I'd like us to build a low-pressure moulding cell: a free-standing, enclosed machine that overmoulds small circuit boards and cable ends with polyamide hot melt. The people asking for it are small electronics shops and training workshops that still pot by hand. They have ordinary hand tools and no machine fitter, so wearing parts should be things they can order anywhere. I expect to sell about 40 a year, at a middling price.

The moulds are two-part, up to 20 kg a set, 250 x 100 mm in plan and 80 to 130 mm tall when closed. The halves have to part by at least 70 mm. They're filled through the face away from the operator, 50 to 110 mm above the base. Hold them shut with 11.8 kN. The melt is at up to 230 °C and 20 bar; I want 20 cm³ in the mould within 10 seconds, and at least 2.5 litres of melt on board. The moulds are cooled, and customers have water at 3 bar. The finished part must come loose without anyone levering at it.

One person loads it standing, with the mould's base 850 to 1,100 mm off the floor. Nobody may reach hot or closing parts while it runs. Anything that moves while the enclosure is open must push with less than 75 N, and the mould halves mustn't fall together if air or power fails. Supplies are 230 V single phase, 1,600 W at most, and air at 6 bar. It has to pass a 900 mm doorway, be no more than 1.5 m front to back and 1.8 m high, and stay under 320 kg for the goods lifts.

## Design

**What the mould asks for**

The mould sets most of the machine. At 20 bar, 11.8 kN holds a cavity area of 11,800 / 2 = 5,900 mm², so a mould of 250 x 100 can't be all cavity at full pressure. That goes in the handbook. With a 130 mm mould and 70 mm of parting I need at least 200 mm of daylight; I take 215 mm, and a clamp stroke of 150 mm closes that to 65 mm.

**Pulling the mould shut from below**

A toggle would need a smaller cylinder, but it gives its force only near the end of its travel and would have to be reset for every mould height. A direct air cylinder gives the same force anywhere. With 160 mm bore at 6 bar it makes 20,106 x 0.6 = 12.1 kN. The next standard bore, 125 mm, makes 7.4 kN and fails.

Above the platen, that cylinder would occupy the space from 1.31 to 1.64 m over the floor, at eye level. I hang it under the worktop instead. Its rod pushes a yoke down, and four 30 mm columns pull the platen after it. The worktop is squeezed between cylinder and table, so the force never enters the frame. Each column carries 2.95 kN, which is 35 MPa in its M12 screw. The yoke is 25 mm S355 plate. At its middle, beside the 37 mm rod hole, 5.9 kN x 203 mm on a section 103 x 25 gives 112 MPa, about a third of yield. Each column runs in two bronze bushes spread over 116 mm.

**Bringing the mould to the operator**

With a fixed table, hands would work under the platen in a gap of 85 mm. A turntable with two lower halves would sweep at least 398 mm (250 x 310 mm corner to corner), and there are 376 mm between the columns. A sliding table wins. To clear a 320 mm platen a 240 mm table needs 280 mm of travel; 300 mm leaves 20.

It must move with the door open, so force decides its cylinder: 20 mm bore at 2.0 bar gives 314 x 0.2 = 63 N. At 2.3 bar it would be 72 N, and 0.1 bar too much at the regulator, another 3 N, would use up the margin. Two size 15 ball rails guide it, and shock absorbers end both moves. Under the clamp the table bends by 0.05 mm onto four hardened pads, which then share the load with the carriages. The table is 7075, because only 7 mm remains between the ejector's pocket and the T-slots above it. Cooling passages run between those slots. A 32 mm ejector cylinder lifts the part by 10 mm before the door opens, since opening the door takes the ejector's air away.

**A gun that shuts at its tip**

A valve further back would leave a column of melt free to dribble. I use a 4 mm needle that closes 1.6 mm behind the tip. Melt at 20 bar pushes it back with 12.6 x 2 = 25 N, and seal drag comes on top. A spring of about 80 N (an estimate, still to be tested) shuts it when the air is gone. A 25 mm piston opens it against that spring with (491 - 13) x 0.6 = 287 N.

The gun slides 50 mm. A 100 mm deep mould, centred under the clamp, has its rear face 43 mm ahead of the withdrawn tip, so 7 mm is in hand. Its 32 mm cylinder presses with 804 x 0.6 = 480 N, against 39 N of melt pressure on the 5 mm tip. That push would shove the table forward, so the clamp closes first; at a friction of 0.15 it holds 1.8 kN. A hand screw sets the nozzle 100 to 180 mm over the worktop, which is 45 to 125 mm over the table. At the top, 480 N x 149 mm on two 16 mm rods gives about 95 MPa at their tapped feet.

The hot body must not cook the air piston. Four stainless spacers with thin waists hold 21 mm of open air between them, and pass only 4 x 22 x 0.016 / 15 = 0.09 W/K. The long screws pass some more. Conical washers take up the growth with heat.

**Melt at the back, low down**

A tank on the roof would feed by gravity, but someone would then refill hot polyamide above head height. I stand the melter on two outriggers behind the base, its filling hole about 750 mm up, and join it to the gun by a bought heated hose. The pump gives 2.4 cm³ x 70 rpm = 2.8 cm³/s. Pressure alone asks for 2.4 x 2 / 2π = 0.8 N m. Cool, stiff melt asks for far more and I can't put a figure to it, so I take a 200 W gearmotor rated at 24 N m.

The tank is the only piece I have cast. Milled from solid, about two thirds of a 13 kg block would become chips. At 40 a year a sand casting in A356 suits it, with 2 degrees of draft outside and 4 inside, and only the floor machined.

**Frame, guard and door**

A welded frame needs a fixture and paint. Slotted 40 mm aluminium profile needs a saw, a drill jig and a tap, and customers can bolt things to it. The worktop is 30 mm aluminium and weighs 56 kg before its holes; in steel it would weigh 162 kg and break the mass limit. Most other plates are milled, round parts turned, and covers laser cut and bent.

A 2 mm sheet floor, screwed under the low rails, closes the base. Without it an arm could pass through the 90 mm below them and reach the moving yoke. Slots 6 mm wide let in air for the cabinet's fan.

A hinged door would swing through the place where the table comes out and the operator stands. Mine rises 270 mm behind a fixed pane. Its cylinder pulls it down with 43 N, and about 22 N of weight makes 65 N. Closed, it stops 19 mm over the worktop, 4 mm above the table's rails. An open door drops a two-channel valve that takes the air from clamp, gun, ejector and needle. Check valves hold the platen and the door up.

**Wiring, assembly and service**

The control cabinet leans through the front panel below the worktop. Its cables run back in a tray, and a junction box under the worktop gathers most of the sensors. The table's tubes lie in flat rolling loops. Leads near hot parts are PTFE.

The frame is built first, its floor before its feet. Clamp, table and gun go on the worktop at the bench, and it is lowered on as one unit. Guard, cabinet, panels and melter follow. The door's cylinder comes in at the open rear before the cabinet, since the floor bars its way from below. A window in the rear pane reaches the gun's height screw, and a hatch reaches the filter, drain and heaters. Guides are standard sizes, most seals are plain O-rings, and the cylinders have standard bores.

**Check against the brief**

- Clamp force: to be tested. 12.1 kN plus about 0.6 kN of moving weight leaves 0.9 kN for friction, with a full 6 bar at the cylinder.
- Mould: met. Closed heights from 65 mm; 85 mm of parting at 130 mm tall; 10 kg on each side; 112 mm of depth centred under the clamp. A 100 mm mould needs a 6 mm packer at the table's stop, so that the platen's screws don't break out of its front edge.
- Filling height: met, 45 to 125 mm for the 50 to 110 mm asked.
- 20 cm³ in 10 s: to be tested. The pump displaces 28 cm³, before leakage.
- Melt on board: met, about 3.2 litres brimful against 2.5.
- 230 °C and 20 bar, cooling at 3 bar, release of the part: to be tested.
- Loading height: met, 975 mm, between 850 and 1,100.
- Under 75 N: to be tested. The sums give 63 N and 65 N, and 0.1 bar too much at the table's regulator adds 3 N, so each machine gets measured. Whether a loaded table still runs its full travel at 2.0 bar has to be tried.
- No reaching in: missed at the tank, whose lid lifts off without a lock while the melt is hot. Missed too at the open door, through which a hand can reach the hot nozzle and the bare head and body behind it. And missed below the melter, where the drain's hot spout sticks out 6 mm. The tank needs a screwed lid with a filling chute, gridded at its cool upper end, the spout a shield that only a tool takes off, and the gun a cover over all its hot parts that bares the tip only as it advances, slotted at the 21 mm gap so that air still keeps the piston cool. The grid's mesh and height and the cover's room have to be worked out; the platen's notch leaves only 3 mm beside the gun's terminal box and must be widened, by as much as the cover asks. Met under the base: the floor's 6 mm slots let in a fingertip at most, and the clamp's rod stays 143 mm above them at its lowest. To be tested at the front, where the 19 mm slot under the door needs checking against the safe distances.
- Halves held on failure: to be tested. Check valves at the clamp cylinder's ports are there to hold them.
- 1,600 W: to be tested. Ratings add up to about 1,565 W, and the motor's losses may take that over the limit if everything runs at once. The pump starts only when tank and hose are hot, and by then their heaters no longer run all the time. The controller therefore keeps the tank's 900 W off while the pump turns, which leaves 665 W and those losses; with the pump still, the rest draws 1,365 W. Whether the tank stays hot through quick cycles has to be tried.
- Size: met, 800 wide over the feet, 1,332 deep and 1,614 mm high, within 900, 1,500 and 1,800.
- Mass: about 279 kg, an estimate; to be weighed.
- 40 a year: met, with no tooling beyond jigs and a pattern with its core box.
- Ordinary spares: missed in part. Ball guides, the clamp cylinder and the air side's O-rings are ordinary. The melt's FFKM rings are a special order, the table's cylinder has an odd stroke of 310 mm, the door's and the gun's need long rods, and needle, nozzle, backup rings and column bushes come from us. Will you accept these from our stock, the bushes ready pressed into their sleeves, with a first set of rings, needle and nozzle packed with each machine? Changing the wearing parts with ordinary hand tools alone has yet to be tried.
- Price: not costed.

I accept two drawbacks. The big cylinder uses about 41 litres of free air for a full stroke down and up, and the gun's height and the clamp's lower position switch are set by hand for each mould.

The model that follows doesn't have the tank's screwed lid and chute, the drain spout's shield, the gun's cover or the platen's wider notch yet. I hold back its release for these four and for the table's trial at 2.0 bar; the heaters' switching only waits for the controller's program and its trial.

design.py (build123d, millimetres) builds the pieces and their assembly, and ends with product, the parts list, where each made piece names the folder of its shop programs. Its other words: bodies: what moves as one, the first standing still; joins: how the copies of a body hold; joints: a tree, each at 0 in the pose drawn; after: joints that move first; holds_by: the pair that keeps a setting, or hand, or load; stops: copies that meet at the end of a range; couples: gears, screws, belts and cables; springs: their two ends; cables: drawn only; order: each copy with the way it comes from, and how far; show: about six seconds of the product at work; yearly: how many are made in a year; spec: the ratings, loads, sizes and flows of such a product; drives: what moves each axis; tools: tool points with their payload. Part 1 of 6:

FILE: design.py
"""Low-pressure moulding cell: sliding table, four-column pull-down clamp, needle gun, rising door, melter at the rear."""
import math
from collections import defaultdict
from contextlib import contextmanager
from dataclasses import dataclass
from functools import cache

from build123d import *


X, Y, Z = Vector(1, 0, 0), Vector(0, 1, 0), Vector(0, 0, 1)
CUT = Mode.SUBTRACT

# ---------------------------------------------------------------- sizes
# Slot-8 profile on a 40 grid
GRID, SLOT, LIP, SLOT_DEPTH, CORE, PROFILE_R = 40, 8.2, 4.5, 12.2, 6.8, 3
HALF = GRID / 2
CORE_THREAD, KEY_HOLE = 20, 7  # tapped length of a core; hole for the key of a slot connector

# Base: x = 0 is its middle, y = 0 its front
WIDTH, DEPTH, TOP, WORKTOP_T = 780, 880, 920, 30
SIDE, UNDER = WIDTH / 2, TOP - WORKTOP_T
POST_X, INNER = SIDE - HALF, SIDE - GRID
POST_Z, FOOT_PLATE_T, FOOT_D = 50, 8, 60
LOW_Z = 110  # middle of the low cross rails
HIGH_Z = 855  # the rail that carries the cabinet
OUTRIGGER_Z, OUTRIGGER_L, GUSSET = 448, 290, 70
SHELF_Z = OUTRIGGER_Z + GRID
SHELF_Y = (985, 1064)  # the melter's two rails
PANEL_T, PANEL_IN, PANEL_EDGE, PANEL_GAP = 2, 4, 10, 1
PANEL_MID_Z, REAR_LUG_X = 510, 100
LUG, LUG_L, LUG_SCREW = 18, 32, 25
GAUGE_AT = (104, 850)
HOOD_Z, HOOD_D, HOOD_TAIL, HOOD_SCREW_Z = (560, 887), 80, 69, (610, 840)
AIR_UNIT_AT, AIR_UNIT_SCREWS = (250, 740), (-60, 60)
MAINS_AT, WATER_AT = (-120, 220), [(-165, 320), (-115, 320)]
REAR_GROMMETS = {"motor": (-300, 528), "heat": (-74, 528), "air": (130, 740)}
GROMMET_HOLE, GLAND_HOLE = 32, 16.3
TRAY, TRAY_Y, TRAY_SCREW_X, FRAME_STUD_X = (300, 826, 25), 44, 100, -200

# Clamp
CLAMP_Y, CLAMP_STROKE, DAYLIGHT_Z = 497, 150, 270
COLUMN_D, COLUMN_X, COLUMN_Y = 30, 203, 125
COLUMNS = [(sx * COLUMN_X, sy * COLUMN_Y) for sx in (-1, 1) for sy in (-1, 1)]
GROOVES, GROOVE_W, GROOVE_DEPTH = (25, 45, 65), 8, 2  # below the shoulder
SPIGOT_D, SPIGOT_L, COLUMN_THREAD = 24, 48, 28
SLEEVE_D, SLEEVE_H, SLEEVE_FLANGE, SLEEVE_FLANGE_T, SLEEVE_PCD = 45, 78, 68, 10, 56
BUSH_D, BUSH_L, BUSH_FLANGE, BUSH_FLANGE_T, WIPER_T = 34, 30, 38, 2, 4
PLATEN, PLATEN_NOTCH = (460, 320, 40), (112, 92)
PLATEN_RELIEF, PLATEN_SENSOR = (320, 216, 16), (10, 22)
MOULD_SCREWS = (80, 40)  # of the upper mould half, with a dowel between each pair
TUBE_AT, TUBE_D, TUBE_BORE, TUBE_THREAD, TUBE_L = (-COLUMN_X, -82), 14, 10, 15, 335
GUIDE_D, GUIDE_H, GUIDE_SEAT = 22, 70, 18
TOP_BLOCK, SPACER_D, SPACER_H = (76, 340, 55), 40, 12
LOOP_Y, LOOP_X = (-150, -30), 21
BACKING, BACKING_SCREWS = (336, 190, 25), (112, 35)
RAM_SQUARE, RAM_BOLTS, RAM_L, RAM_WH, RAM_ROD, RAM_THREAD = 180, 70, 330, 80, 40, 72  # ISO 15552, bore 160
RAM_BOSS = (65, 6)  # ISO 15552 sizes B and VA
YOKE_T, YOKE_WAIST, YOKE_RIM = 25, 70, 27
YOKE_Z = UNDER - BACKING[2] - RAM_L - RAM_WH
COLUMN_L = TOP + DAYLIGHT_Z - YOKE_Z

# Table: its own sizes count from the middle of its underside
TABLE, TABLE_GAP, TABLE_Y, TABLE_STROKE = (340, 240, 40), 15, 325, 300
TABLE_IN = CLAMP_Y - TABLE_Y
RAIL_X, RAIL_Y, RAIL_L, RAIL_PITCH, RAIL_END = 130, 10, 640, 60, 20  # size 15 rail
CARRIAGE_Y, CARRIAGE_H, CARRIAGE_HOLES = 89, 28, 13
CARRIAGE_W, RAIL_CHANNELS = 34, {-1: 35, 1: 40}  # the left channel's outer wall is the datum of its carriages
PIN, DATUM_PIN_Y, DATUM_PIN_OUT = (5, 10), (60, 360, 600), 3  # the left rail is pushed against three pins
T_SLOTS, T_NECK, T_HEAD, T_HEAD_H, T_DEPTH = (-63, -21, 21, 63), 6, 11, 5, 11  # DIN 650
DOWELS = [(-156, -89), (-156, 0)]
PUSH_X, PUSH_Z, PUSH_Y, PUSH_CHANNEL, PUSH_WALL = 80, 16, 444, (36, 18), 24  # the table's cylinder
PUSH_FOOT, PUSH_EYE, PUSH_SCREW_X, ROD_BLOCK = (56, 12, 8), 14.5, 22, (28, 12, 28)
PUSH_NOSE, BANJO_D, BANJO_X, BANJO_POCKET_Y = 20, 14, 23, -55  # ISO 6432 nose, and the elbows in its G1/8 ports
ROD_BLOCK_Y, ROD_BLOCK_X, PUSH_SPARE = -84, 8, 5  # the piston stops so far short of each end
PUSH_WF, PUSH_AM = 24, 20  # ISO 6432 sizes WF and AM of the rod's end
ROD_BUSH_D, ROD_BUSH_HEAD, ROD_EYE, ROD_END_PLAY = 11.5, (17, 4), 13, 0.2  # the rod's bush floats in the eye of its block
EJECTOR, EJECTOR_POCKET, EJECTOR_SCREW_R, EJECTOR_STROKE = (45, 33), (60, 22), 24, 10  # holes on a square of 34, turned to lie between the T-slots
WATER_D, WATER_Y, WATER_Z, WATER_PORT_X = 16, 42, 25, (-103, -94)  # two cooling passages between the T-slots
CROSS_D, CROSS_X, CROSS_Z, WATER_PLUG_L = 12, 42, 19, 10  # the passage that joins them under the slots
PAD_D, PAD_AT, PAD_GAP, PAD_SHIM = 20, (40, 70), 0.05, 0.5  # a laminated shim is peeled to this gap; the clamp bends the table onto them
HANDLE, HANDLE_X, HANDLE_Z, HANDLE_POST_L, HANDLE_PLATE = (210, 30, 14), 90, 22, 32, (100, 28, 1)
FRONT_GAUGE, FRONT_GAUGE_X, FRONT_GAUGE_Z, FRONT_GAUGE_DROP = (100, 10, 16), 40, 35, 2
MOULD_STOP, MOULD_STOP_X, MOULD_STOP_SCREW, MOULD_STOP_NOTCH = (76, 14, 10), 102, 26, (12, 3)
KNOB_AT, FRONT_SCREW_AT = (-132, 25), (160, 6)
STOP_BLOCK, STOP_X, STOP_Z, STOP_REACH, STOP_SCREW_X = (24, 20, 32), 157, 22, 45, 7

# Gun: its own sizes count from the front of the head's flange, on the nozzle's axis
GUN_Y, GUN_Z, GUN_STROKE, GUN_LOW, GUN_HIGH, NEEDLE_STROKE = 690, 111, 50, 100, 180, 3
HEAD_L, HEAD_D, HEAD_FLANGE, HEAD_FLANGE_T, HEAD_PILOT, MELT_D = 66, 52, 60, 14, (20, 3), 8
HEAD_SEAM = (1.5, 1)  # width and depth of the groove round the flange
NOZZLE_L, NOZZLE_HEX, NOZZLE_THREAD, NOZZLE_BORE, ORIFICE, SEAT = 34, 14, 11, 6, 2, 1
GUN_SQUARE, GUN_BODY_L, GUN_SCREWS = 62, 34, 23
HEAT_GAP, SHIELD_T, SPACER_FOOT, SPACER_WAIST, SPACER_BORE = 21, 3, (12, 3), 7.5, 5.3  # open air between body and holder
TERMINAL_COVER, TERMINAL_ROOM, TERMINAL_SCREW = (56, 22), (44, 29, 19.5), 11.5  # on the body's left face
INLET_Y, HEATER_Y, HEATER_Z, HEATER = 12, 26, 13, (6.5, 50)  # from the body's front
PACKING_D, PACKING_L, BACKUP_T, PACKING_NUT_L, NEEDLE_D = 9, 7.5, 2, 8, 4
NEEDLE_NOSE_D, NEEDLE_HEEL_D, NEEDLE_LEAD_ANGLE = 2.8, 3.4, 15  # ISO 3601-2 lead-ins for O-rings at both ends of the needle's shank
NEEDLE_NOSE_R, NEEDLE_BLEND_R = 0.2, 0.8  # their rounded edges
HOLDER_Y = HEAD_FLANGE_T + GUN_BODY_L + HEAT_GAP + SHIELD_T
HOLDER_L, HOLDER_FRONT, HOLDER_TOP = 58, 33, 12
PISTON_D, PISTON_T, PISTON_Y, PLUG_D, PLUG_L, PLUG_FLANGE = 25, 10, 11, 28, 8, (33, 2)  # from the holder's front
LEAD_IN = 1.5  # a 60 degree cone widens each bore that an O-ring enters by this much
SPRING_D, SPRING_WIRE, SPRING_Y, AIR_PORT_Y = 18, 2, 36, (9.5, 27)
STAND_Y, STAND_X, STAND_D, STAND_SOCKET = 116, 19, 16, 8
SLIDE, SLIDE_Y, MINI_H, MINI_HOLES = (124, 100, 15), 85, 16, (12.5, 10)  # size 15 miniature rail
SLIDE_RAIL_X, SLIDE_RAIL_Y, SLIDE_RAIL_L, SLIDE_CARRIAGE_Y, MINI_PITCH = 45, 670, 160, 27, 40
STAND_Z = MINI_H + SLIDE[2]
STAND_L = GUN_HIGH + HOLDER_TOP - STAND_Z
COLLAR_L = GUN_LOW - GUN_SQUARE / 2 - STAND_Z
BRIDGE, JOURNAL_D, JOURNAL_L, SQUARE = (62, 21, 12), 8, 10, (6, 8)
ARM, ARM_Y, ARM_AXIS, ARM_SCREW_X = (28, 20, 84), 745, 54, 7  # drive under the worktop
COMPACT, COMPACT_BOLTS, COMPACT_L = 47, 16.25, 94  # ISO 21287, bore 32
GUN_BRACKET, GUN_BRACKET_Y, GUN_BRACKET_SCREW = (76, 12, 50), 758, 31
PARK_Y, PARK_Z, PARK_RUN, PARK_TAB, PARK_ANGLE, PARK_W = 90, -12, 44, 26, 33, 36

# Guard
GUARD_Y, GUARD_H = 212, 690
GUARD_TOP = TOP + GUARD_H
ROOF_Z, JAMB = GUARD_TOP - HALF, SIDE - 2 * GRID
SHORT_POST_Y, SHORT_POST_L = 380, 197
PANE_T, ROOF_T, GASKET_T, GASKET_OUT = 5, 8, 1.5, 4
PANE_IN, ROOF_IN = SLOT_DEPTH - GASKET_T, SLOT_DEPTH - 0.3
FRONT_PANE_H, FRONT_PANE_SCREWS = 394, (20, 198, 376)  # down from the top
HOSE_X, HOSE_D, HOSE_PLAY, HOSE_LOOP_X = 62, 28, 2, 320
SETTING_WINDOW, SETTING_AT, FRAME_RIM, FRAME_T, COVER_LAP = (124, 150), (22, 150), 18, 20, 10  # in the rear pane, behind the gun
FRAME_SCREW_X, HOSE_COVER_SCREW_Z, HOSE_COVER_SLOT = 45, 50, 6  # from the window's middle
SILL_SCREWS = [(sx * x, y) for sx in (-1, 1) for x, y in ((POST_X, 600), (200, DEPTH - HALF))]
COVER_Y, COVER_H, COVER_SCREW_Z = (264, 362), (192, 140), (20, 120, 175)
BRACE_T, BRACE_FOOT, BRACE_RISE, BRACE_RUN = 3, 32, 86, 104
DOOR, DOOR_Y, DOOR_Z, DOOR_STROKE = (614, 316), 235, 1367, 270
DOOR_RAIL_L, DOOR_RAIL_Z, DOOR_RAIL_SCREWS = 640, 925, (20, 220, 420, 620)
DOOR_RAIL_Y, DOOR_CARRIAGE_Z = GUARD_Y + 3 * HALF, 128
STILE_T, STILE_FACE, STILE_L, STILE_SCREW = 4, 14, 55, 6
DOOR_SCREW_Z, STILE_LUG_Y, STILE_LUG_Z = (-148, -74, 0, 74, 148), (17, 47), 76
STILE_X = JAMB - MINI_H
LIFT_AT, LIFT_LUG = (280, 315), (20, 82, 20)  # the door's cylinder
FLAG_T, FLAG_H = 2, 35
SWITCH, SWITCH_Z, SWITCH_SCREW_Z = (32, 40, 54), 926, (12, 42)

# On and under the worktop
STOP_AT, START_AT = (356, 151), (-353, 165)
BUTTON_HOLE, BUTTON_PANEL, BUTTON_POCKET = 22.3, 4, 54  # IEC 60947-5-1, for a panel of 1 to 6
LAMP_X, LAMP_Y, LAMP_L, LAMP_SCREW_Y = -310, 455, 200, (30, 170)
BIG_WAYS = {"gun": (-140, 765), "right": (122, 700), "table": (-61, 350)}
SMALL_WAYS = {"switch": (-282, 380)}
BIG_WAY, SMALL_WAY = 36, 14
SPARE_HOLES = [(150, 55), (180, 55), (228, 60), (165, 127), (197, 127), (195, 192), (35, 145), (52, 43)]
MANIFOLD, MANIFOLD_AT, MANIFOLD_SCREW, VALVE_PITCH = (170, 80, 60), (-265, 730), 77, 22
GUARD_VALVE, GUARD_VALVE_AT, GUARD_VALVE_SCREW = (110, 70, 48), (-295, 540), 48
HUB, HUB_AT, HUB_SCREW, HUB_PITCH = (190, 40, 20), (195, 250), 88, 20
CLIPS, CLIP_SCREW, CLIP_Z = {"gun": (100, 660), "platen": (-100, 290)}, 11, 4.5

# Cabinet: its own sizes count from the middle of its top front edge
CABINET, CABINET_AT, CABINET_LEAN = (380, 210, 600), (0, -112, 771), 12
SHEET_T, RIM, END_FLANGE = 1.5, 30, 20
CUTOUT_X, CUTOUT_Z = 197, (178, 829)
ANGLE, ANGLE_T, ANGLE_SCREW, ANGLE_SPAN = 40, 4, 24, 150
LID, LID_GAP, PIVOT = (376, 584, 18), 4, (180, -11)
HINGE_H, HINGE_SCREW_X, HINGE_SCREW_Z = 24, 166.5, 6
LATCH_X, LATCH_Z, LATCH_L, CAM_L, CAM_T = -148, (-80, -520), 23.5, 30, 3
BOW_Z, BOW_X, ISOLATOR_AT = -54, 50, (-34, -94)
CONSOLE, CONSOLE_Y = (372, 120, 1), 64
DISPLAY, DISPLAY_AT, DISPLAY_CUT, DISPLAY_SCREW = (184, 80, 7), (-80, 50), (156, 60), (85, 25)
BUTTON_X, BUTTON_Y, KEY_AT, TOGGLE_AT = (50, 74, 98), 26, (128, 32), (124, 96)
GLAND_X, GLAND_Y = (-120, -80, -40, 0, 40, 80, 120), 150
BACKPLATE, BACKPLATE_Y, BACKPLATE_SCREW = (310, 530, 2), 192, (140, 255)
DIN_ROWS, DIN_L, DIN_SCREW = [(0, -120), (0, -290), (0, -420)], 300, 130
BOARD, BOARD_AT, BOARD_SCREW, BOARD_LIFT = (110, 70, 1.6), (60, -510), (50, 30), 8
FAN, FAN_AT, FAN_SCREW = (92, 25), (80, 70), 41.25
STUD_L, SHELL_STUD, DOOR_STUD, PANEL_STUD, MELTER_STUD = 14, (170, -470), (120, -480), (-70, 220), (-125, -75)  # earth studs
HOUSING_STUD, HATCH_STUD = (-142, 80), (-142, 45)
STAY_X, STAY_Y, STAY_Z, STAY_BOW = 20, 50, -555, 127  # the door's stay wire is 265 long and comes taut at 86 degrees

# Melter: its own sizes count from the top of its base, under the middle of the tank
MELTER_AT, MELTER_BASE_T = (40, SHELF_Y[1], SHELF_Z + 6), 6
MELTER_X, MELTER_W, MELTER_H, MELTER_FOOT = (-400, 150), 200, 254, 20
MELTER_SCREW_X, MELTER_FOOT_Y = (-370, 138), 70
FILTER, STILT_D, STILT_H, TANK_BOLTS = (100, 100, 70), 12, 20, 38
PUMP_Z, PUMP, PUMP_SCREWS, PUMP_PORT, GALLERY = 58, (60, 40), 22, 12, 10
SUCTION_X, CARTRIDGE_X, RETURN_Y, OUTLET_Y = -20, 18, 28, -24
CHAMBER_D, LAND_D, NOSE_D, LAND_L = 16.5, 13, 9, 9  # the steps of a cavity for a cartridge M18 x 1.5
CHAMBER_L = {"Bypass valve": 28, "Filter": 58}
DRAIN_AT, DRAIN_HOLE, MOTOR_PIN_Y = (85, 38), 24, 36
PIN_SLOT, PIN_DEPTH = (6, 5.05), 6  # pump and motor bracket are each located by one pin in a hole and one in a slot that points to it
TANK, TANK_WALL, TANK_FLOOR, TANK_DRAFT, TANK_ROOM_DRAFT, TANK_R = (216, 136, 158), 11, 28, 2, 4, 20
FIN_X, FIN = (-60, 20, 60), (10, 90, 30)
TANK_HEATER, TANK_HEATER_X, TANK_HEATER_Z, TANK_SET_SCREW_Y = (12.5, 120), 65, 14, 45
MOTOR_X, MOTOR_BRACKET, MOTOR_SQUARE, MOTOR_BOLTS, MOTOR_PILOT, MOTOR_FOOT_Y = -168, (12, 110, 114), 104, 42.4, 50, 26
FILL, TANK_LID, LID_LIP, LID_CAP, HOSE_HOLE, RIM_GASKET = (190, 120), (220, 150), 53, (204, 134), 36, 6.4
HATCH, HATCH_AT, HATCH_LAP = (260, 100), (-30, 72), 14
MELTER_GLANDS = {"motor": REAR_GROMMETS["motor"], "tank": (-100, 528), "sensor": REAR_GROMMETS["heat"], "hose": (-44, 528), "air": (105, 510)}  # in the machine's x and z

# ---------------------------------------------------------------- features
PITCH = {3: 0.5, 4: 0.7, 5: 0.8, 6: 1, 8: 1.25, 10: 1.5, 12: 1.75, 16: 2}
TAP_DRILL = {8: 6.8, 12: 10.2}
CLEARANCE = {3: 3.4, 4: 4.5, 5: 5.5, 6: 6.6, 8: 9, 10: 11, 12: 13.5, 16: 17.5}
CLINCH_HOLE = {3: 4.2, 4: 5.4, 6: 8.7}
COUNTERBORE = {3: 6.5, 4: 8, 5: 10, 6: 11, 8: 15, 12: 20, 16: 26}
G_EIGHTH = (9.7, 0.907)  # ISO 228 G1/8


@dataclass(frozen=True)
class Drilling:
    at: tuple
    along: Vector
    d: float
    depth: float
    through: bool = False
    tap: float = 0
    pitch: float = 0
    tap_depth: float = 0
    counterbore: tuple = ()
    countersink: float = 0
    reamed: bool = False
    flat: bool = False
    pointed: bool = False
    lead_in: float = 0


def plain(at, along, d, thick, **more):
    return Drilling(at, along, d, thick, True, **more)


def clear(at, along, size, thick, sunk=0):
    return plain(at, along, CLEARANCE[size], thick, counterbore=(COUNTERBORE[size], sunk) if sunk else ())


def tapped(at, along, size, depth, pitch=0, through=False):
    core = round(size - pitch, 2) if pitch else TAP_DRILL.get(size, round(size - PITCH[size], 2))
    pitch = pitch or PITCH[size]
    return Drilling(at, along, core, depth + (0 if through else 3 * pitch), through, size, pitch, depth)


def corners(x, y):
    return [(sx * x, sy * y) for sx in (-1, 1) for sy in (-1, 1)]


def stand(at, up=Z, x=None):
    """The place of a piece whose z points along up."""
    return Location(Plane(origin=at, z_dir=up) if x is None else Plane(origin=at, x_dir=x, z_dir=up))


def point(place, *at):
    return (place * Pos(*at)).position


def way(place, direction):
    return point(place, *direction) - place.position


def block(x0, x1, y0, y1, z0, z1, mode=Mode.ADD):
    with Locations(((x0 + x1) / 2, (y0 + y1) / 2, (z0 + z1) / 2)):
        Box(abs(x1 - x0), abs(y1 - y0), abs(z1 - z0), mode=mode)


def boss(at, along, d, length, mode=Mode.ADD):
    with Locations(stand(at, along)):
        Cylinder(d / 2, length, align=(Align.CENTER, Align.CENTER, Align.MIN), mode=mode)


def shape(points):
    """A sketch through (u, v) or (u, v, corner radius)."""
    spots, bends = [Vector(*p[:2]) for p in points], []
    for k, (p, spot) in enumerate(zip(points, spots)):
        a, b, r = (spots[k - 1] - spot).normalized(), (spots[(k + 1) % len(spots)] - spot).normalized(), sum(p[2:])
        half = math.radians(a.get_angle(b)) / 2
        bends.append([spot + a * r / math.tan(half), spot + (a + b).normalized() * (r / math.sin(half) - r), spot + b * r / math.tan(half)] if r else [spot])
    edges = []
    for bend, following in zip(bends, bends[1:] + bends[:1]):
        edges += [Edge.make_three_point_arc(*bend)] if len(bend) > 1 else []
        edges += [Edge.make_line(bend[-1], following[0])] if (bend[-1] - following[0]).length > 1e-6 else []
    return Face(Wire(edges))


def oblong(w, h, r=0, at=(0, 0)):
    return [(at[0] + sx * w / 2, at[1] + sy * h / 2, r) for sx, sy in ((-1, -1), (1, -1), (1, 1), (-1, 1))]


def hexagon(flats):
    return [(flats / math.sqrt(3) * math.cos(k * math.pi / 3), flats / math.sqrt(3) * math.sin(k * math.pi / 3)) for k in range(6)]


def prism(points, plane, length, mode=Mode.ADD):
    extrude(plane * shape(points), amount=abs(length), dir=plane.z_dir * math.copysign(1, length), mode=mode)


def turned(profile, axis=Axis.Z, mode=Mode.ADD):
    """Revolves (radius, station) about Z or Y."""
    revolve((Plane.XZ if axis == Axis.Z else Plane.XY) * shape(profile), axis, mode=mode)


def bent(path, t):
    """The section of a sheet that follows path on its right-hand side, bent at a radius of one thickness."""
    runs = [(Vector(*b) - Vector(*a)).normalized() for a, b in zip(path, path[1:])]
    near, far = [], []
    for p, a, b in zip(path, [runs[0], *runs], [*runs, runs[-1]]):
        shift, turn = (a + b).cross(Z) * (t / (1 + a.dot(b))), a.cross(b).Z
        inner, outer = (t, 2 * t) if abs(turn) > 1e-6 else (0, 0)
        near.append((*p, inner if turn > 0 else outer))
        far.append((p[0] + shift.X, p[1] + shift.Y, outer if turn > 0 else inner))
    return near + far[::-1]


def channel(width, height, t):
    """A sheet channel by its outside: the web on v = 0, the legs toward +v."""
    return bent([(width / 2, height), (width / 2, 0), (-width / 2, 0), (-width / 2, height)], t)


@cache
def hole_shape(d, depth, tap, tap_depth, counterbore, countersink, lead_in, pointed):
    steps = [counterbore] * bool(counterbore) + [(tap, tap_depth)] * bool(tap) + [(d, depth)] * (tap_depth < depth)
    profile, z = [(0, 0)], 0
    for across, to in steps:
        profile, z = profile + [(across / 2, z), (across / 2, to)], to
    if countersink:
        profile[1:2] = [(countersink / 2, 0), (steps[0][0] / 2, (countersink - steps[0][0]) / 2)]
    if lead_in:
        profile[1:2] = [((d + lead_in) / 2, 0), (d / 2, lead_in / 2 / math.tan(math.radians(30)))]
    with BuildPart() as hole:
        turned(profile + [(0, depth + pointed * d / 2 * math.tan(math.radians(31)))])
    return hole.part.solid()


def drill(holes):
    add([stand(h.at, h.along) * hole_shape(h.d, h.depth, h.tap, h.tap_depth, h.counterbore, h.countersink, h.lead_in, h.pointed) for h in holes], mode=CUT)


def male(d, pitch, start, end):
    return {"male": True, "d": d, "pitch": pitch, "from": list(start), "to": list(end)}


def female(holes):
    return [{"male": False, "d": h.tap, "pitch": h.pitch, "from": list(h.at), "to": list(Vector(h.at) + h.along * h.tap_depth)} for h in holes if h.tap]


HOLES = defaultdict(list)  # each piece's drilled holes, by its name


# ---------------------------------------------------------------- profiles
def cores(nx, ny):
    return [((i - (nx - 1) / 2) * GRID, (j - (ny - 1) / 2) * GRID) for i in range(nx) for j in range(ny)]


@cache
def profile_section(nx, ny):
    w, h = nx * GRID / 2, ny * GRID / 2
    flank = [(SLOT / 2, 1), (SLOT / 2, -LIP), (10, -LIP), (10, -7), (5, -SLOT_DEPTH)]
    arm = [(-7, -2.5), (-7, -7), (-13.5, -14), (-13.5, -HALF - 6.5), (13.5, -HALF - 6.5), (13.5, -14), (7, -7), (7, -2.5)]
    sides = [(0, h, nx), (90, w, ny), (180, h, nx), (270, w, ny)]
    with BuildSketch() as section:
        RectangleRounded(2 * w, 2 * h, PROFILE_R)
        for turn, reach, count in sides:
            with Locations(*[Rot(0, 0, turn) * Pos(u, reach) for u, _ in cores(count, 1)]):
                Polygon(*flank[::-1], *[(-u, v) for u, v in flank], align=None, mode=CUT)
            if count == 2:
                with Locations(Rot(0, 0, turn) * Pos(0, reach)):
                    Polygon(*arm, align=None, mode=CUT)
        if nx == ny == 2:
            Rectangle(27, 27, mode=CUT)
        with Locations(*corners(w - 5, h - 5)):
            RectangleRounded(6, 6, 1, mode=CUT)
        with Locations(*cores(nx, ny)):
            Circle(CORE / 2, mode=CUT)
    return section.sketch


# name: (grid cells across x and y, length, ends whose cores are tapped, key holes along x as (y, z), along y as (x, z))
PROFILES = {
    "Front post": ((1, 2), UNDER - POST_Z, (0, 1), [(-HALF, LOW_Z - POST_Z), (HALF, LOW_Z - POST_Z), (HALF, HIGH_Z - POST_Z)], [(0, z - POST_Z) for z in (LOW_Z, LOW_Z + GRID)]),
    "Rear post": ((1, 2), UNDER - POST_Z, (0, 1), [(HALF, LOW_Z - POST_Z)], [(0, z - POST_Z) for z in (LOW_Z, LOW_Z + GRID, OUTRIGGER_Z - HALF, OUTRIGGER_Z + HALF)]),
    "Cross rail": ((1, 1), 2 * INNER, (0, 1), [], []),
    "Side rail": ((1, 2), DEPTH - 4 * GRID, (0, 1), [], []),
    "Outrigger": ((1, 2), OUTRIGGER_L, (0,), [(HALF, y - DEPTH) for y in SHELF_Y], []),
    "Guard front post": ((2, 2), GUARD_H, (0,), [(-HALF, GUARD_H - HALF)], [(x, z) for x in (-HALF, HALF) for z in (SHORT_POST_L + HALF, GUARD_H - HALF)]),
    "Guard rear post": ((1, 2), GUARD_H, (), [(HALF, HALF), (HALF, GUARD_H - HALF)], [(0, HALF), (0, GUARD_H - HALF)]),
    "Guard short post": ((1, 1), SHORT_POST_L, (1,), [], [(0, HALF)]),
    "Guard bar": ((1, 1), SHORT_POST_Y + HALF - GUARD_Y - 2 * GRID, (0,), [], [(0, SHORT_POST_Y - GUARD_Y - 2 * GRID)]),
    "Guard sill": ((1, 1), DEPTH - 2 * GRID - SHORT_POST_Y - HALF, (0, 1), [], []),
    "Guard side rail": ((1, 1), DEPTH - GUARD_Y - 4 * GRID, (0, 1), [], []),
    "Guard front rail": ((1, 1), 2 * JAMB, (0, 1), [], []),
}
for name, (cells, length, ends, along_x, along_y) in PROFILES.items():
    HOLES[name] = [Drilling((x, y, end * length), Z * (1 - 2 * end), CORE, CORE_THREAD + 4, False, 8, PITCH[8], CORE_THREAD) for end in ends for x, y in cores(*cells)]
    HOLES[name] += [plain((cells[0] * HALF, y, z), -X, KEY_HOLE, cells[0] * GRID) for y, z in along_x]
    HOLES[name] += [plain((x, cells[1] * HALF, z), -Y, KEY_HOLE, cells[1] * GRID) for x, z in along_y]


def make_profile(name):
    with BuildPart() as profile:
        extrude(profile_section(*PROFILES[name][0]), amount=PROFILES[name][1])
        drill(HOLES[name])
    return profile.part


def make_front_post():
    return make_profile("Front post")


def make_rear_post():
    return make_profile("Rear post")


def make_cross_rail():
    return make_profile("Cross rail")


def make_side_rail():
    return make_profile("Side rail")


def make_outrigger():
    return make_profile("Outrigger")


def make_guard_front_post():
    return make_profile("Guard front post")


def make_guard_rear_post():
    return make_profile("Guard rear post")


def make_guard_short_post():
    return make_profile("Guard short post")


def make_guard_bar():
    return make_profile("Guard bar")


def make_guard_sill():
    return make_profile("Guard sill")


def make_guard_side_rail():
    return make_profile("Guard side rail")


def make_guard_front_rail():
    return make_profile("Guard front rail")


# ---------------------------------------------------------------- base
def make_plate(name, outline, thick, windows=()):
    """A flat piece on z = 0 with its windows and holes."""
    with BuildPart() as plate:
        extrude(shape(outline), amount=thick, dir=Z)
        if windows:
            extrude([shape(window) for window in windows], amount=thick, dir=Z, mode=CUT)
        if HOLES[name]:
            drill(HOLES[name])
    return plate.part


HOLES["Foot plate"] = [tapped((0, 0, FOOT_PLATE_T), -Z, 12, FOOT_PLATE_T, through=True), *[plain((0, y, FOOT_PLATE_T), -Z, 9, FOOT_PLATE_T, countersink=18) for y in (-HALF, HALF)]]


def make_foot_plate():
    return make_plate("Foot plate", oblong(GRID, 2 * GRID, PROFILE_R), FOOT_PLATE_T)


# A panel's u runs to the right as seen from outside, from its middle; v is the height over the floor.
PANELS = {"front": (INNER, LOW_Z + HALF, 0), "side": (DEPTH / 2 - 2 * GRID, LOW_Z + 3 * HALF, 0), "rear": (INNER, LOW_Z + HALF, -REAR_LUG_X)}


def panel_screws(kind):
    half, low, lug = PANELS[kind]
    edges = [(s * (half - PANEL_EDGE), v) for s in (-1, 1) for v in (low + PANEL_EDGE, PANEL_MID_Z, UNDER - PANEL_EDGE)]
    return edges + [(0, low + PANEL_EDGE), (lug, UNDER - PANEL_EDGE)]


def panel_outline(kind):
    half, low, _ = PANELS[kind]
    return oblong(2 * (half - PANEL_GAP), UNDER - low - 2 * PANEL_GAP, 2, (0, (UNDER + low) / 2))


for name, kind in (("Front panel", "front"), ("Left panel", "side"), ("Right panel", "side"), ("Rear panel", "rear")):
    HOLES[name] = [clear((u, v, 0), Z, 5, PANEL_T) for u, v in panel_screws(kind)]
HOLES["Right panel"] += [plain((GAUGE_AT[0] - DEPTH / 2, GAUGE_AT[1], 0), Z, 22.5, PANEL_T)]
HOLES["Rear panel"] += [plain((-x, z, 0), Z, GROMMET_HOLE, PANEL_T) for x, z in REAR_GROMMETS.values()]
HOLES["Rear panel"] += [*[plain((-x, z, 0), Z, GLAND_HOLE, PANEL_T) for x, z in (MAINS_AT, *WATER_AT)], *[clear((-AIR_UNIT_AT[0] - u, AIR_UNIT_AT[1] + 30, 0), Z, 5, PANEL_T) for u in AIR_UNIT_SCREWS]]


def make_front_panel():
    return make_plate("Front panel", panel_outline("front"), PANEL_T, [oblong(2 * CUTOUT_X, CUTOUT_Z[1] - CUTOUT_Z[0], 4, (0, sum(CUTOUT_Z) / 2))])


def make_left_panel():
    return make_plate("Left panel", panel_outline("side"), PANEL_T)


def make_right_panel():
    return make_plate("Right panel", panel_outline("side"), PANEL_T)


def make_rear_panel():
    return make_plate("Rear panel", panel_outline("rear"), PANEL_T)


BASE_FLOOR_SCREWS = [(x, y) for x in (-250, 0, 250) for y in (3 * HALF, DEPTH - HALF)] + [(s * POST_X, y) for s in (-1, 1) for y in (200, 440, 680)]
BASE_FLOOR_SLOTS = [oblong(6, 90, 2.5, (s * x, y)) for s in (-1, 1) for x in range(180, 321, 20) for y in (240, 640)]
HOLES["Base floor"] = [clear((x, y, 0), Z, 6, PANEL_T) for x, y in BASE_FLOOR_SCREWS]


def make_base_floor():
    """Keeps arms from the yoke; its slots let in the cabinet's air."""
    narrow, wide, front, rear = INNER - PANEL_GAP, SIDE - PANEL_IN, 2 * GRID + PANEL_GAP, DEPTH - 2 * GRID - PANEL_GAP
    half = [(narrow, GRID + PANEL_IN), (narrow, front), (wide, front), (wide, rear), (narrow, rear), (narrow, DEPTH - PANEL_IN)]
    return make_plate("Base floor", half + [(-x, y) for x, y in half[::-1]], PANEL_T, BASE_FLOOR_SLOTS)


HOLES["Panel lug"] = [tapped((0, 0, LUG - PANEL_EDGE), Y, 5, 13), clear((0, LUG_SCREW, 0), Z, 5, LUG)]


def make_panel_lug():
    return make_plate("Panel lug", oblong(20, LUG_L, 0, (0, LUG_L / 2)), LUG)


HOOD_MID = sum(HOOD_Z) / 2
HOLES["Rear hood"] = [clear((x, z - HOOD_MID, 0), Z, 6, PANEL_T) for x in (-POST_X, POST_X) for z in HOOD_SCREW_Z]


def make_rear_hood():
    """Its back lies on z = 0; it is open below for the air line."""
    high, corner = HOOD_Z[1] - HOOD_Z[0], 2 * PANEL_T + 0.5
    with BuildPart() as hood:
        prism(channel(WIDTH, HOOD_D, PANEL_T), Plane.XZ.offset(high / 2), corner - high)
        prism(bent([(high / 2, HOOD_D), (high / 2, 0), (0, 0)], PANEL_T), Plane.YZ.offset(corner - SIDE), WIDTH - 2 * corner)
        for s in (-1, 1):  # its sides run on down beside the gussets
            prism([(-high / 2, corner + 0.5), (-high / 2 - HOOD_TAIL, corner + 0.5, 2), (-high / 2, corner + 0.5 + HOOD_TAIL)], Plane.YZ.offset(s * SIDE), -s * PANEL_T)
        prism(oblong(150, 130, 6, (AIR_UNIT_AT[0], AIR_UNIT_AT[1] - HOOD_MID)), Plane.XY, PANEL_T, CUT)  # to reach the air unit
        drill(HOLES["Rear hood"])
    return hood.part


HOLES["Cable tray"] = [clear((s * TRAY_SCREW_X, y - TRAY_Y, PANEL_T), -Z, 6, PANEL_T) for s in (-1, 1) for y in (3 * HALF, DEPTH - HALF)]


def make_cable_tray():
    w, length, high = TRAY
    with BuildPart() as tray:
        prism(channel(w, high, PANEL_T), Plane.XZ, -length)
        prism(oblong(26, 48, 3, (0, length)), Plane.XY, PANEL_T, CUT)  # round the rear panel's clip
        extrude([shape(oblong(24, 6, 2, (x, y))) for x in range(-100, 101, 40) for y in (200, 400, 600)], amount=PANEL_T, dir=Z, mode=CUT)  # for cable ties
        drill(HOLES["Cable tray"])
    return tray.part


ANGLE_L = HIGH_Z - LOW_Z + GRID
HOLES["Cabinet angle"] = [h for s in (-1, 1) for h in (clear((ANGLE_SCREW, 0, s * (ANGLE_L / 2 - HALF)), Y, 6, ANGLE_T), clear((0, ANGLE_SCREW, s * ANGLE_SPAN), X, 6, ANGLE_T))]


def make_cabinet_angle():
    with BuildPart() as angle:
        prism([(0, 0), (ANGLE, 0), (ANGLE, ANGLE_T), (ANGLE_T, ANGLE_T), (ANGLE_T, ANGLE), (0, ANGLE)], Plane.XY.offset(-ANGLE_L / 2), ANGLE_L)
        drill(HOLES["Cabinet angle"])
    return angle.part


POST_CORES = [(sx * POST_X, y) for sx in (-1, 1) for y in (HALF, 3 * HALF, DEPTH - 3 * HALF, DEPTH - HALF)]
GUARD_CORES = [(sx * (INNER + u), GUARD_Y + GRID + v) for sx in (-1, 1) for u, v in cores(2, 2)]
RAIL_SCREWS = [RAIL_END + k * RAIL_PITCH for k in range(RAIL_L // RAIL_PITCH + 1)]
DATUM_PINS = [(-RAIL_X - 7.5 - PIN[0] / 2, y) for y in DATUM_PIN_Y]
SLIDE_RAIL_SCREWS = [MINI_PITCH / 2 + k * MINI_PITCH for k in range(SLIDE_RAIL_L // MINI_PITCH)]
SLEEVE_SCREWS = [(SLEEVE_PCD / 2 * math.cos(math.radians(a)), SLEEVE_PCD / 2 * math.sin(math.radians(a))) for a in (30, 150, 270)]
TABLE_FRONT, TABLE_REAR = CLAMP_Y - TABLE_STROKE - TABLE[1] / 2, CLAMP_Y + TABLE[1] / 2
STOP_SETBACK = STOP_REACH + STOP_BLOCK[1] / 2
STOPS = [(-STOP_X, TABLE_FRONT - STOP_SETBACK, Y), (-STOP_X, TABLE_REAR + STOP_SETBACK, -Y), (STOP_X, TABLE_REAR + STOP_SETBACK, -Y)]
PANEL_BACK = PANEL_IN + PANEL_T
LUGS = [stand((x, y, UNDER - LUG), Z, inward.cross(Z)) for x, y, inward in ((0, PANEL_BACK, Y), (PANEL_BACK - SIDE, DEPTH / 2, X), (SIDE - PANEL_BACK, DEPTH / 2, -X), (REAR_LUG_X, DEPTH - PANEL_BACK, -Y))]
ARM_SLOT = oblong(ARM[0] + 6, ARM[1] + GUN_STROKE + 48, 7, (0, ARM_Y - GUN_STROKE / 2 - 20))  # the sensor's cable runs in it too
HOLES["Worktop"] = [
    *[clear((x, y, 0), -Z, 8, WORKTOP_T, 9) for x, y in POST_CORES],
    *[clear((x, y, 0), -Z, 8, WORKTOP_T) for x, y in GUARD_CORES],
    *[clear((x, y, 0), -Z, 6, WORKTOP_T) for x, y in SILL_SCREWS],
    *[clear((x + s * STOP_SCREW_X, y, 0), -Z, 4, WORKTOP_T) for x, y, _ in STOPS for s in (-1, 1)],
    *[plain((x, CLAMP_Y + y, 0), -Z, SLEEVE_D, WORKTOP_T, reamed=True) for x, y in COLUMNS],
    plain((TUBE_AT[0], CLAMP_Y + TUBE_AT[1], 0), -Z, GUIDE_SEAT, WORKTOP_T, reamed=True),
    *[plain((*at, 0), -Z, BIG_WAY, WORKTOP_T) for at in BIG_WAYS.values()],
    *[plain((*at, 0), -Z, SMALL_WAY, WORKTOP_T) for at in SMALL_WAYS.values()],
    *[plain((*at, 0), -Z, BUTTON_HOLE, BUTTON_PANEL) for at in (STOP_AT, START_AT)],
    *[Drilling((*at, -WORKTOP_T), Z, BUTTON_POCKET, WORKTOP_T - BUTTON_PANEL) for at in (STOP_AT, START_AT)],
    *[Drilling((*at, 0), -Z, PIN[0], PIN[1], reamed=True) for at in DATUM_PINS],
    tapped((*LIFT_AT, 0), -Z, 16, WORKTOP_T, 1.5, True),
    *[tapped((s * RAIL_X, RAIL_Y + y, 0), -Z, 4, 12) for s in (-1, 1) for y in RAIL_SCREWS],
    *[tapped((s * SLIDE_RAIL_X, SLIDE_RAIL_Y + y, 0), -Z, 3, 8) for s in (-1, 1) for y in SLIDE_RAIL_SCREWS],
    *[tapped((x, CLAMP_Y + y, 0), -Z, 6, 14) for x, y in corners(*PAD_AT)],
    *[tapped((PUSH_X + s * PUSH_SCREW_X, PUSH_Y + PUSH_FOOT[1] / 2, 0), -Z, 5, 12) for s in (-1, 1)],
    *[tapped((LAMP_X + 22, LAMP_Y + y, 0), -Z, 4, 12) for y in LAMP_SCREW_Y],
    *[tapped((*at, 0), -Z, 5, 12) for at in SPARE_HOLES],
    *[tapped((x + u, CLAMP_Y + y + v, -WORKTOP_T), Z, 6, 12) for x, y in COLUMNS for u, v in SLEEVE_SCREWS],
    *[tapped((x, CLAMP_Y + y, -WORKTOP_T), Z, 10, 18) for x, y in corners(*BACKING_SCREWS)],
    *[tapped((s * GUN_BRACKET_SCREW, GUN_BRACKET_Y + GUN_BRACKET[1] / 2, -WORKTOP_T), Z, 6, 12) for s in (-1, 1)],
    *[tapped((p.X, p.Y, -WORKTOP_T), Z, 5, 12) for p in (point(lug, 0, LUG_SCREW, 0) for lug in LUGS)],
    *[tapped((MANIFOLD_AT[0] + s * MANIFOLD_SCREW, MANIFOLD_AT[1], -WORKTOP_T), Z, 5, 12) for s in (-1, 1)],
    *[tapped((GUARD_VALVE_AT[0] + s * GUARD_VALVE_SCREW, GUARD_VALVE_AT[1], -WORKTOP_T), Z, 5, 12) for s in (-1, 1)],
    *[tapped((HUB_AT[0] + s * HUB_SCREW, HUB_AT[1], -WORKTOP_T), Z, 4, 12) for s in (-1, 1)],
    *[tapped((x, y + CLIP_SCREW, -WORKTOP_T), Z, 4, 10) for x, y in CLIPS.values()],
]


def make_worktop():
    with BuildPart() as worktop:
        extrude(shape(oblong(WIDTH, DEPTH, PROFILE_R, (0, DEPTH / 2))), amount=WORKTOP_T, dir=-Z)
        extrude(shape(ARM_SLOT), amount=WORKTOP_T, dir=-Z, mode=CUT)
        drill(HOLES["Worktop"])
    return worktop.part


# ---------------------------------------------------------------- clamp
HOLES["Backing plate"] = [
    *[clear((x, y, BACKING[2]), -Z, 16, BACKING[2], 16.5) for x, y in corners(RAM_BOLTS, RAM_BOLTS)],
    *[clear((x, y, BACKING[2]), -Z, 10, BACKING[2]) for x, y in corners(*BACKING_SCREWS)],
    plain((0, 0, BACKING[2]), -Z, RAM_BOSS[0], BACKING[2], reamed=True),  # centres the cylinder's rear boss
]


def make_backing_plate():
    return make_plate("Backing plate", oblong(*BACKING[:2], 10), BACKING[2])


HOLES["Yoke"] = [plain((0, 0, YOKE_T), -Z, 37, YOKE_T), *[clear((x, y, YOKE_T), -Z, 12, YOKE_T) for x, y in COLUMNS]]


def make_yoke():
    quarter = [(COLUMN_X + YOKE_RIM, COLUMN_Y + YOKE_RIM, 20), (COLUMN_X - YOKE_RIM, COLUMN_Y + YOKE_RIM, 20), (COLUMN_X - YOKE_RIM, YOKE_WAIST, 30)]
    half = quarter + [(-x, y, r) for x, y, r in quarter[::-1]]
    return make_plate("Yoke", half + [(-x, -y, r) for x, y, r in half], YOKE_T)


HOLES["Column"] = [tapped((0, 0, -COLUMN_L), Z, 12, COLUMN_THREAD), tapped((0, 0, SPIGOT_L), -Z, 12, COLUMN_THREAD)]
SPIGOT_R = SPIGOT_D / 2 - 0.025
COLUMN_PROFILE = [(0, -COLUMN_L), (COLUMN_D / 2 - 1, -COLUMN_L), (COLUMN_D / 2, 1 - COLUMN_L), (COLUMN_D / 2, -0.5), (COLUMN_D / 2 - 0.5, 0), (SPIGOT_R, 0), (SPIGOT_R, SPIGOT_L - 1), (SPIGOT_R - 1, SPIGOT_L), (0, SPIGOT_L)]
GROOVE_R = (GROOVE_W ** 2 / 4 + GROOVE_DEPTH ** 2) / (2 * GROOVE_DEPTH)


def make_column():
    with BuildPart() as column:
        turned(COLUMN_PROFILE)
        with Locations(*[(0, 0, -z) for z in GROOVES]):
            Torus(COLUMN_D / 2 - GROOVE_DEPTH + GROOVE_R, GROOVE_R, mode=CUT)
        drill(HOLES["Column"])
    return column.part


SLEEVE_TOP, SLEEVE_R = WORKTOP_T + SLEEVE_H, SLEEVE_D / 2 - 0.02
SLEEVE_RECESS = SLEEVE_TOP - WIPER_T - BUSH_FLANGE_T

SLEEVE_OUT = [(SLEEVE_R - 1, SLEEVE_TOP), (SLEEVE_R, SLEEVE_TOP - 1), (SLEEVE_R, 0), (SLEEVE_FLANGE / 2 - 0.5, 0), (SLEEVE_FLANGE / 2, -0.5), (SLEEVE_FLANGE / 2, -SLEEVE_FLANGE_T)]
SLEEVE_IN = [(BUSH_FLANGE / 2 + 0.5, SLEEVE_TOP), (BUSH_FLANGE / 2, SLEEVE_TOP - 0.5), (BUSH_FLANGE / 2, SLEEVE_RECESS), (BUSH_D / 2, SLEEVE_RECESS), (BUSH_D / 2, -SLEEVE_FLANGE_T)]
HOLES["Sleeve"] = [clear((x, y, -SLEEVE_FLANGE_T), Z, 6, SLEEVE_FLANGE_T) for x, y in SLEEVE_SCREWS]


def make_sleeve():
    with BuildPart() as sleeve:
        turned(SLEEVE_OUT + SLEEVE_IN[::-1])
        drill(HOLES["Sleeve"])
    return sleeve.part


BUSH_R, BUSH_BORE = BUSH_D / 2 + 0.04, COLUMN_D / 2 + 0.07  # pressing it in closes the bore by 0.06
BUSH_OUT = [(BUSH_R - 0.5, BUSH_L), (BUSH_R, BUSH_L - 1.5), (BUSH_R, 0), (BUSH_FLANGE / 2 - 0.25, 0), (BUSH_FLANGE / 2 - 0.25, -BUSH_FLANGE_T)]
BUSH_IN = [(BUSH_BORE + 0.5, BUSH_L), (BUSH_BORE, BUSH_L - 0.5), (BUSH_BORE, 0.5 - BUSH_FLANGE_T), (BUSH_BORE + 0.5, -BUSH_FLANGE_T)]


def make_ring(outside, inside, axis=Axis.Z):
    with BuildPart() as ring:
        turned(outside + inside[::-1], axis)
    return ring.part


def tube(d, bore, length, edge=0.5):
    return [(d / 2 - edge, length), (d / 2, length - edge), (d / 2, 0)], [(bore / 2, length), (bore / 2, 0)]


def make_column_bush():
    return make_ring(BUSH_OUT, BUSH_IN)


def make_column_spacer():
    return make_ring(*tube(SPACER_D, SPIGOT_D + 0.5, SPACER_H))


GUIDE_OUT = [(GUIDE_SEAT / 2 - 0.4, 0), (GUIDE_SEAT / 2 - 0.025, -1.5), (GUIDE_SEAT / 2 - 0.025, 2 - WORKTOP_T), (GUIDE_D / 2, 2 - WORKTOP_T), (GUIDE_D / 2, 2 - WORKTOP_T - GUIDE_H)]
GUIDE_IN = [(TUBE_D / 2 + 0.25, z) for z in (0, GUIDE_OUT[-1][1])]
TUBE_OUT = [(TUBE_D / 2 - 0.7, TUBE_THREAD), (TUBE_D / 2, TUBE_THREAD - 0.7), (TUBE_D / 2, TUBE_THREAD - TUBE_L)]


def make_tube_guide():
    return make_ring(GUIDE_OUT, GUIDE_IN)


def make_cable_tube():
    """Takes the platen sensor's cable down through the worktop."""
    return make_ring(TUBE_OUT, [(TUBE_BORE / 2, TUBE_OUT[0][1]), (TUBE_BORE / 2, TUBE_OUT[-1][1])])


PLATEN_WEB = PLATEN[2] - PLATEN_RELIEF[2]
RELIEF_OUTLINE = oblong(PLATEN_RELIEF[0], PLATEN_RELIEF[1] + 16, 12, (0, (PLATEN[1] - PLATEN_RELIEF[1]) / 2 + 8))
HOLES["Platen"] = [
    *[plain((x, y, 0), Z, SPIGOT_D, PLATEN[2], reamed=True, countersink=SPIGOT_D + 1) for x, y in COLUMNS],
    *[tapped((x, y, 0), Z, 8, 16) for x, y in corners(*MOULD_SCREWS)],  # for the upper mould half
    *[Drilling((s * MOULD_SCREWS[0], 0, 0), Z, 8, 14, reamed=True, countersink=9) for s in (-1, 1)],  # for its dowels
    tapped((*TUBE_AT, 0), Z, TUBE_D, TUBE_THREAD + 2, 1),
    plain((*TUBE_AT, 0), Z, TUBE_BORE, PLATEN[2]),
    tapped((*PLATEN_SENSOR, PLATEN_WEB), -Z, 6, 10),
    tapped((166, -PLATEN[1] / 2, 17), Y, 6, 15),
]


def make_platen():
    w, d, (notch_w, notch_d) = PLATEN[0] / 2, PLATEN[1] / 2, PLATEN_NOTCH
    notch = [(notch_w / 2, d, 3), (notch_w / 2, d - notch_d, 16), (-notch_w / 2, d - notch_d, 16), (-notch_w / 2, d, 3)]
    with BuildPart() as platen:
        extrude(shape([(-w, -d, 3), (w, -d, 3), (w, d, 3), *notch, (-w, d, 3)]), amount=PLATEN[2], dir=Z)
        prism(RELIEF_OUTLINE, Plane.XY.offset(PLATEN_WEB), PLATEN_RELIEF[2], CUT)
        drill(HOLES["Platen"])
    return platen.part


HOLES["Top block"] = [
    *[clear((0, s * COLUMN_Y, TOP_BLOCK[2]), -Z, 12, TOP_BLOCK[2], 9) for s in (-1, 1)],
    *[Drilling((s * LOOP_X, y, TOP_BLOCK[2]), -Z, 6.5, 20) for s in (-1, 1) for y in LOOP_Y],
]


def make_top_block():
    return make_plate("Top block", oblong(*TOP_BLOCK[:2], 2), TOP_BLOCK[2])


# ---------------------------------------------------------------- table
CARRIAGES = corners(RAIL_X, CARRIAGE_Y)
RAIL_SEAT = CARRIAGE_H - TABLE_GAP
PUSH_POCKET = oblong(PUSH_CHANNEL[0], TABLE[1], 7, (PUSH_X, PUSH_WALL - 7))
BANJO_POCKET = oblong(RAIL_X - PUSH_X, TABLE[1], 7, ((RAIL_X + PUSH_X) / 2, BANJO_POCKET_Y + TABLE[1] / 2))
CHANNELS = [(-RAIL_X - CARRIAGE_W / 2 + RAIL_CHANNELS[-1] / 2, RAIL_CHANNELS[-1]), (RAIL_X, RAIL_CHANNELS[1])]  # middle and width
WATER_PASSAGES = [*[Drilling((-TABLE[0] / 2, s * WATER_Y, WATER_Z), X, WATER_D, TABLE[0] / 2 + CROSS_X, pointed=True) for s in (-1, 1)],
                  Drilling((CROSS_X, TABLE[1] / 2, CROSS_Z), -Y, CROSS_D, TABLE[1] / 2 + WATER_Y, pointed=True)]
WATER_PORTS = [(x, s * WATER_Y, 0) for x, s in zip(WATER_PORT_X, (1, -1))]
HOLES["Table"] = [
    *[clear((x + u, y + v, TABLE[2]), -Z, 4, TABLE[2] - RAIL_SEAT, 6) for x, y in CARRIAGES for u, v in corners(CARRIAGE_HOLES, CARRIAGE_HOLES)],
    *[clear((PUSH_X + s * ROD_BLOCK_X, ROD_BLOCK_Y, TABLE[2]), -Z, 4, TABLE[2] - PUSH_CHANNEL[1], 6) for s in (-1, 1)],
    *[clear((s * EJECTOR_SCREW_R, 0, TABLE[2]), -Z, 6, TABLE[2] - EJECTOR_POCKET[1], 6.5) for s in (-1, 1)],
    Drilling((0, 0, 0), Z, *EJECTOR_POCKET),
    plain((0, 0, TABLE[2]), -Z, 13, TABLE[2] - EJECTOR_POCKET[1]),
    *[Drilling((x, y, TABLE[2]), -Z, 8, 12, reamed=True) for x, y in DOWELS],
    *[tapped((s * HANDLE_X, -TABLE[1] / 2, HANDLE_Z), Y, 6, 11) for s in (-1, 1)],
    *[tapped((s * FRONT_GAUGE_X, -TABLE[1] / 2, FRONT_GAUGE_Z - FRONT_GAUGE_DROP), Y, 4, 12) for s in (-1, 1)],
    tapped((KNOB_AT[0], -TABLE[1] / 2, KNOB_AT[1]), Y, 6, 12),
    *[tapped((TABLE[0] / 2, y, 7), -X, 6, 10) for y in (-75, -25, 25, 75)],
    *WATER_PASSAGES,
    *[tapped(h.at, h.along, h.d + 2, WATER_PLUG_L, 1.5) for h in WATER_PASSAGES],
    *[Drilling(at, Z, 6, WATER_Z, False, 7, 1, 7) for at in WATER_PORTS],
    tapped((FRONT_SCREW_AT[0], -TABLE[1] / 2, FRONT_SCREW_AT[1]), Y, 4, 9),
]


def make_table():
    neck, head, floor = T_NECK / 2, T_HEAD / 2, TABLE[2] - T_DEPTH
    flank = [(neck, TABLE[2]), (neck, floor + T_HEAD_H), (head, floor + T_HEAD_H), (head, floor)]
    with BuildPart() as table:
        extrude(shape(oblong(*TABLE[:2], 2)), amount=TABLE[2], dir=Z)
        for y in T_SLOTS:
            prism([(y + u, z) for u, z in flank] + [(y - u, z) for u, z in flank[::-1]], Plane.YZ.offset(-TABLE[0] / 2), TABLE[0], CUT)
        for x, width in CHANNELS:
            prism(oblong(width, TABLE[1], 0, (x, 0)), Plane.XY, RAIL_SEAT, CUT)
        prism(PUSH_POCKET, Plane.XY, PUSH_CHANNEL[1], CUT)
        prism(BANJO_POCKET, Plane.XY, RAIL_SEAT, CUT)
        drill(HOLES["Table"])
    return table.part


PAD_H = TABLE_GAP - PAD_GAP - PAD_SHIM
PAD_OUT = tube(PAD_D, 0, PAD_H)[0]
PAD_IN = [(COUNTERBORE[6] / 2, PAD_H), (COUNTERBORE[6] / 2, PAD_H - 7, 0.5), (CLEARANCE[6] / 2, PAD_H - 7), (CLEARANCE[6] / 2, 0)]


def make_pad():
    return make_ring(PAD_OUT, PAD_IN)


HOLES["Handle bar"] = [clear((s * HANDLE_X, 0, HANDLE[2]), -Z, 6, HANDLE[2], 5) for s in (-1, 1)]


def make_handle_bar():
    with BuildPart() as bar:
        with BuildSketch():
            SlotOverall(*HANDLE[:2])
        extrude(amount=HANDLE[2])
        drill(HOLES["Handle bar"])
    return bar.part


def make_handle_post():
    return make_ring(*tube(HANDLE[1] - 2, CLEARANCE[6], HANDLE_POST_L))


def make_handle_plate():
    return make_plate("Handle plate", oblong(*HANDLE_PLATE[:2], 1), HANDLE_PLATE[2])


HOLES["Front gauge"] = [clear((s * FRONT_GAUGE_X, -FRONT_GAUGE_DROP, FRONT_GAUGE[1]), -Z, 4, FRONT_GAUGE[1], 4) for s in (-1, 1)]


def make_front_gauge():
    return make_plate("Front gauge", oblong(FRONT_GAUGE[0], FRONT_GAUGE[2], 1), FRONT_GAUGE[1])


HOLES["Mould stop"] = [clear((s * MOULD_STOP_SCREW, 0, MOULD_STOP[2]), -Z, 5, MOULD_STOP[2], 3) for s in (-1, 1)]
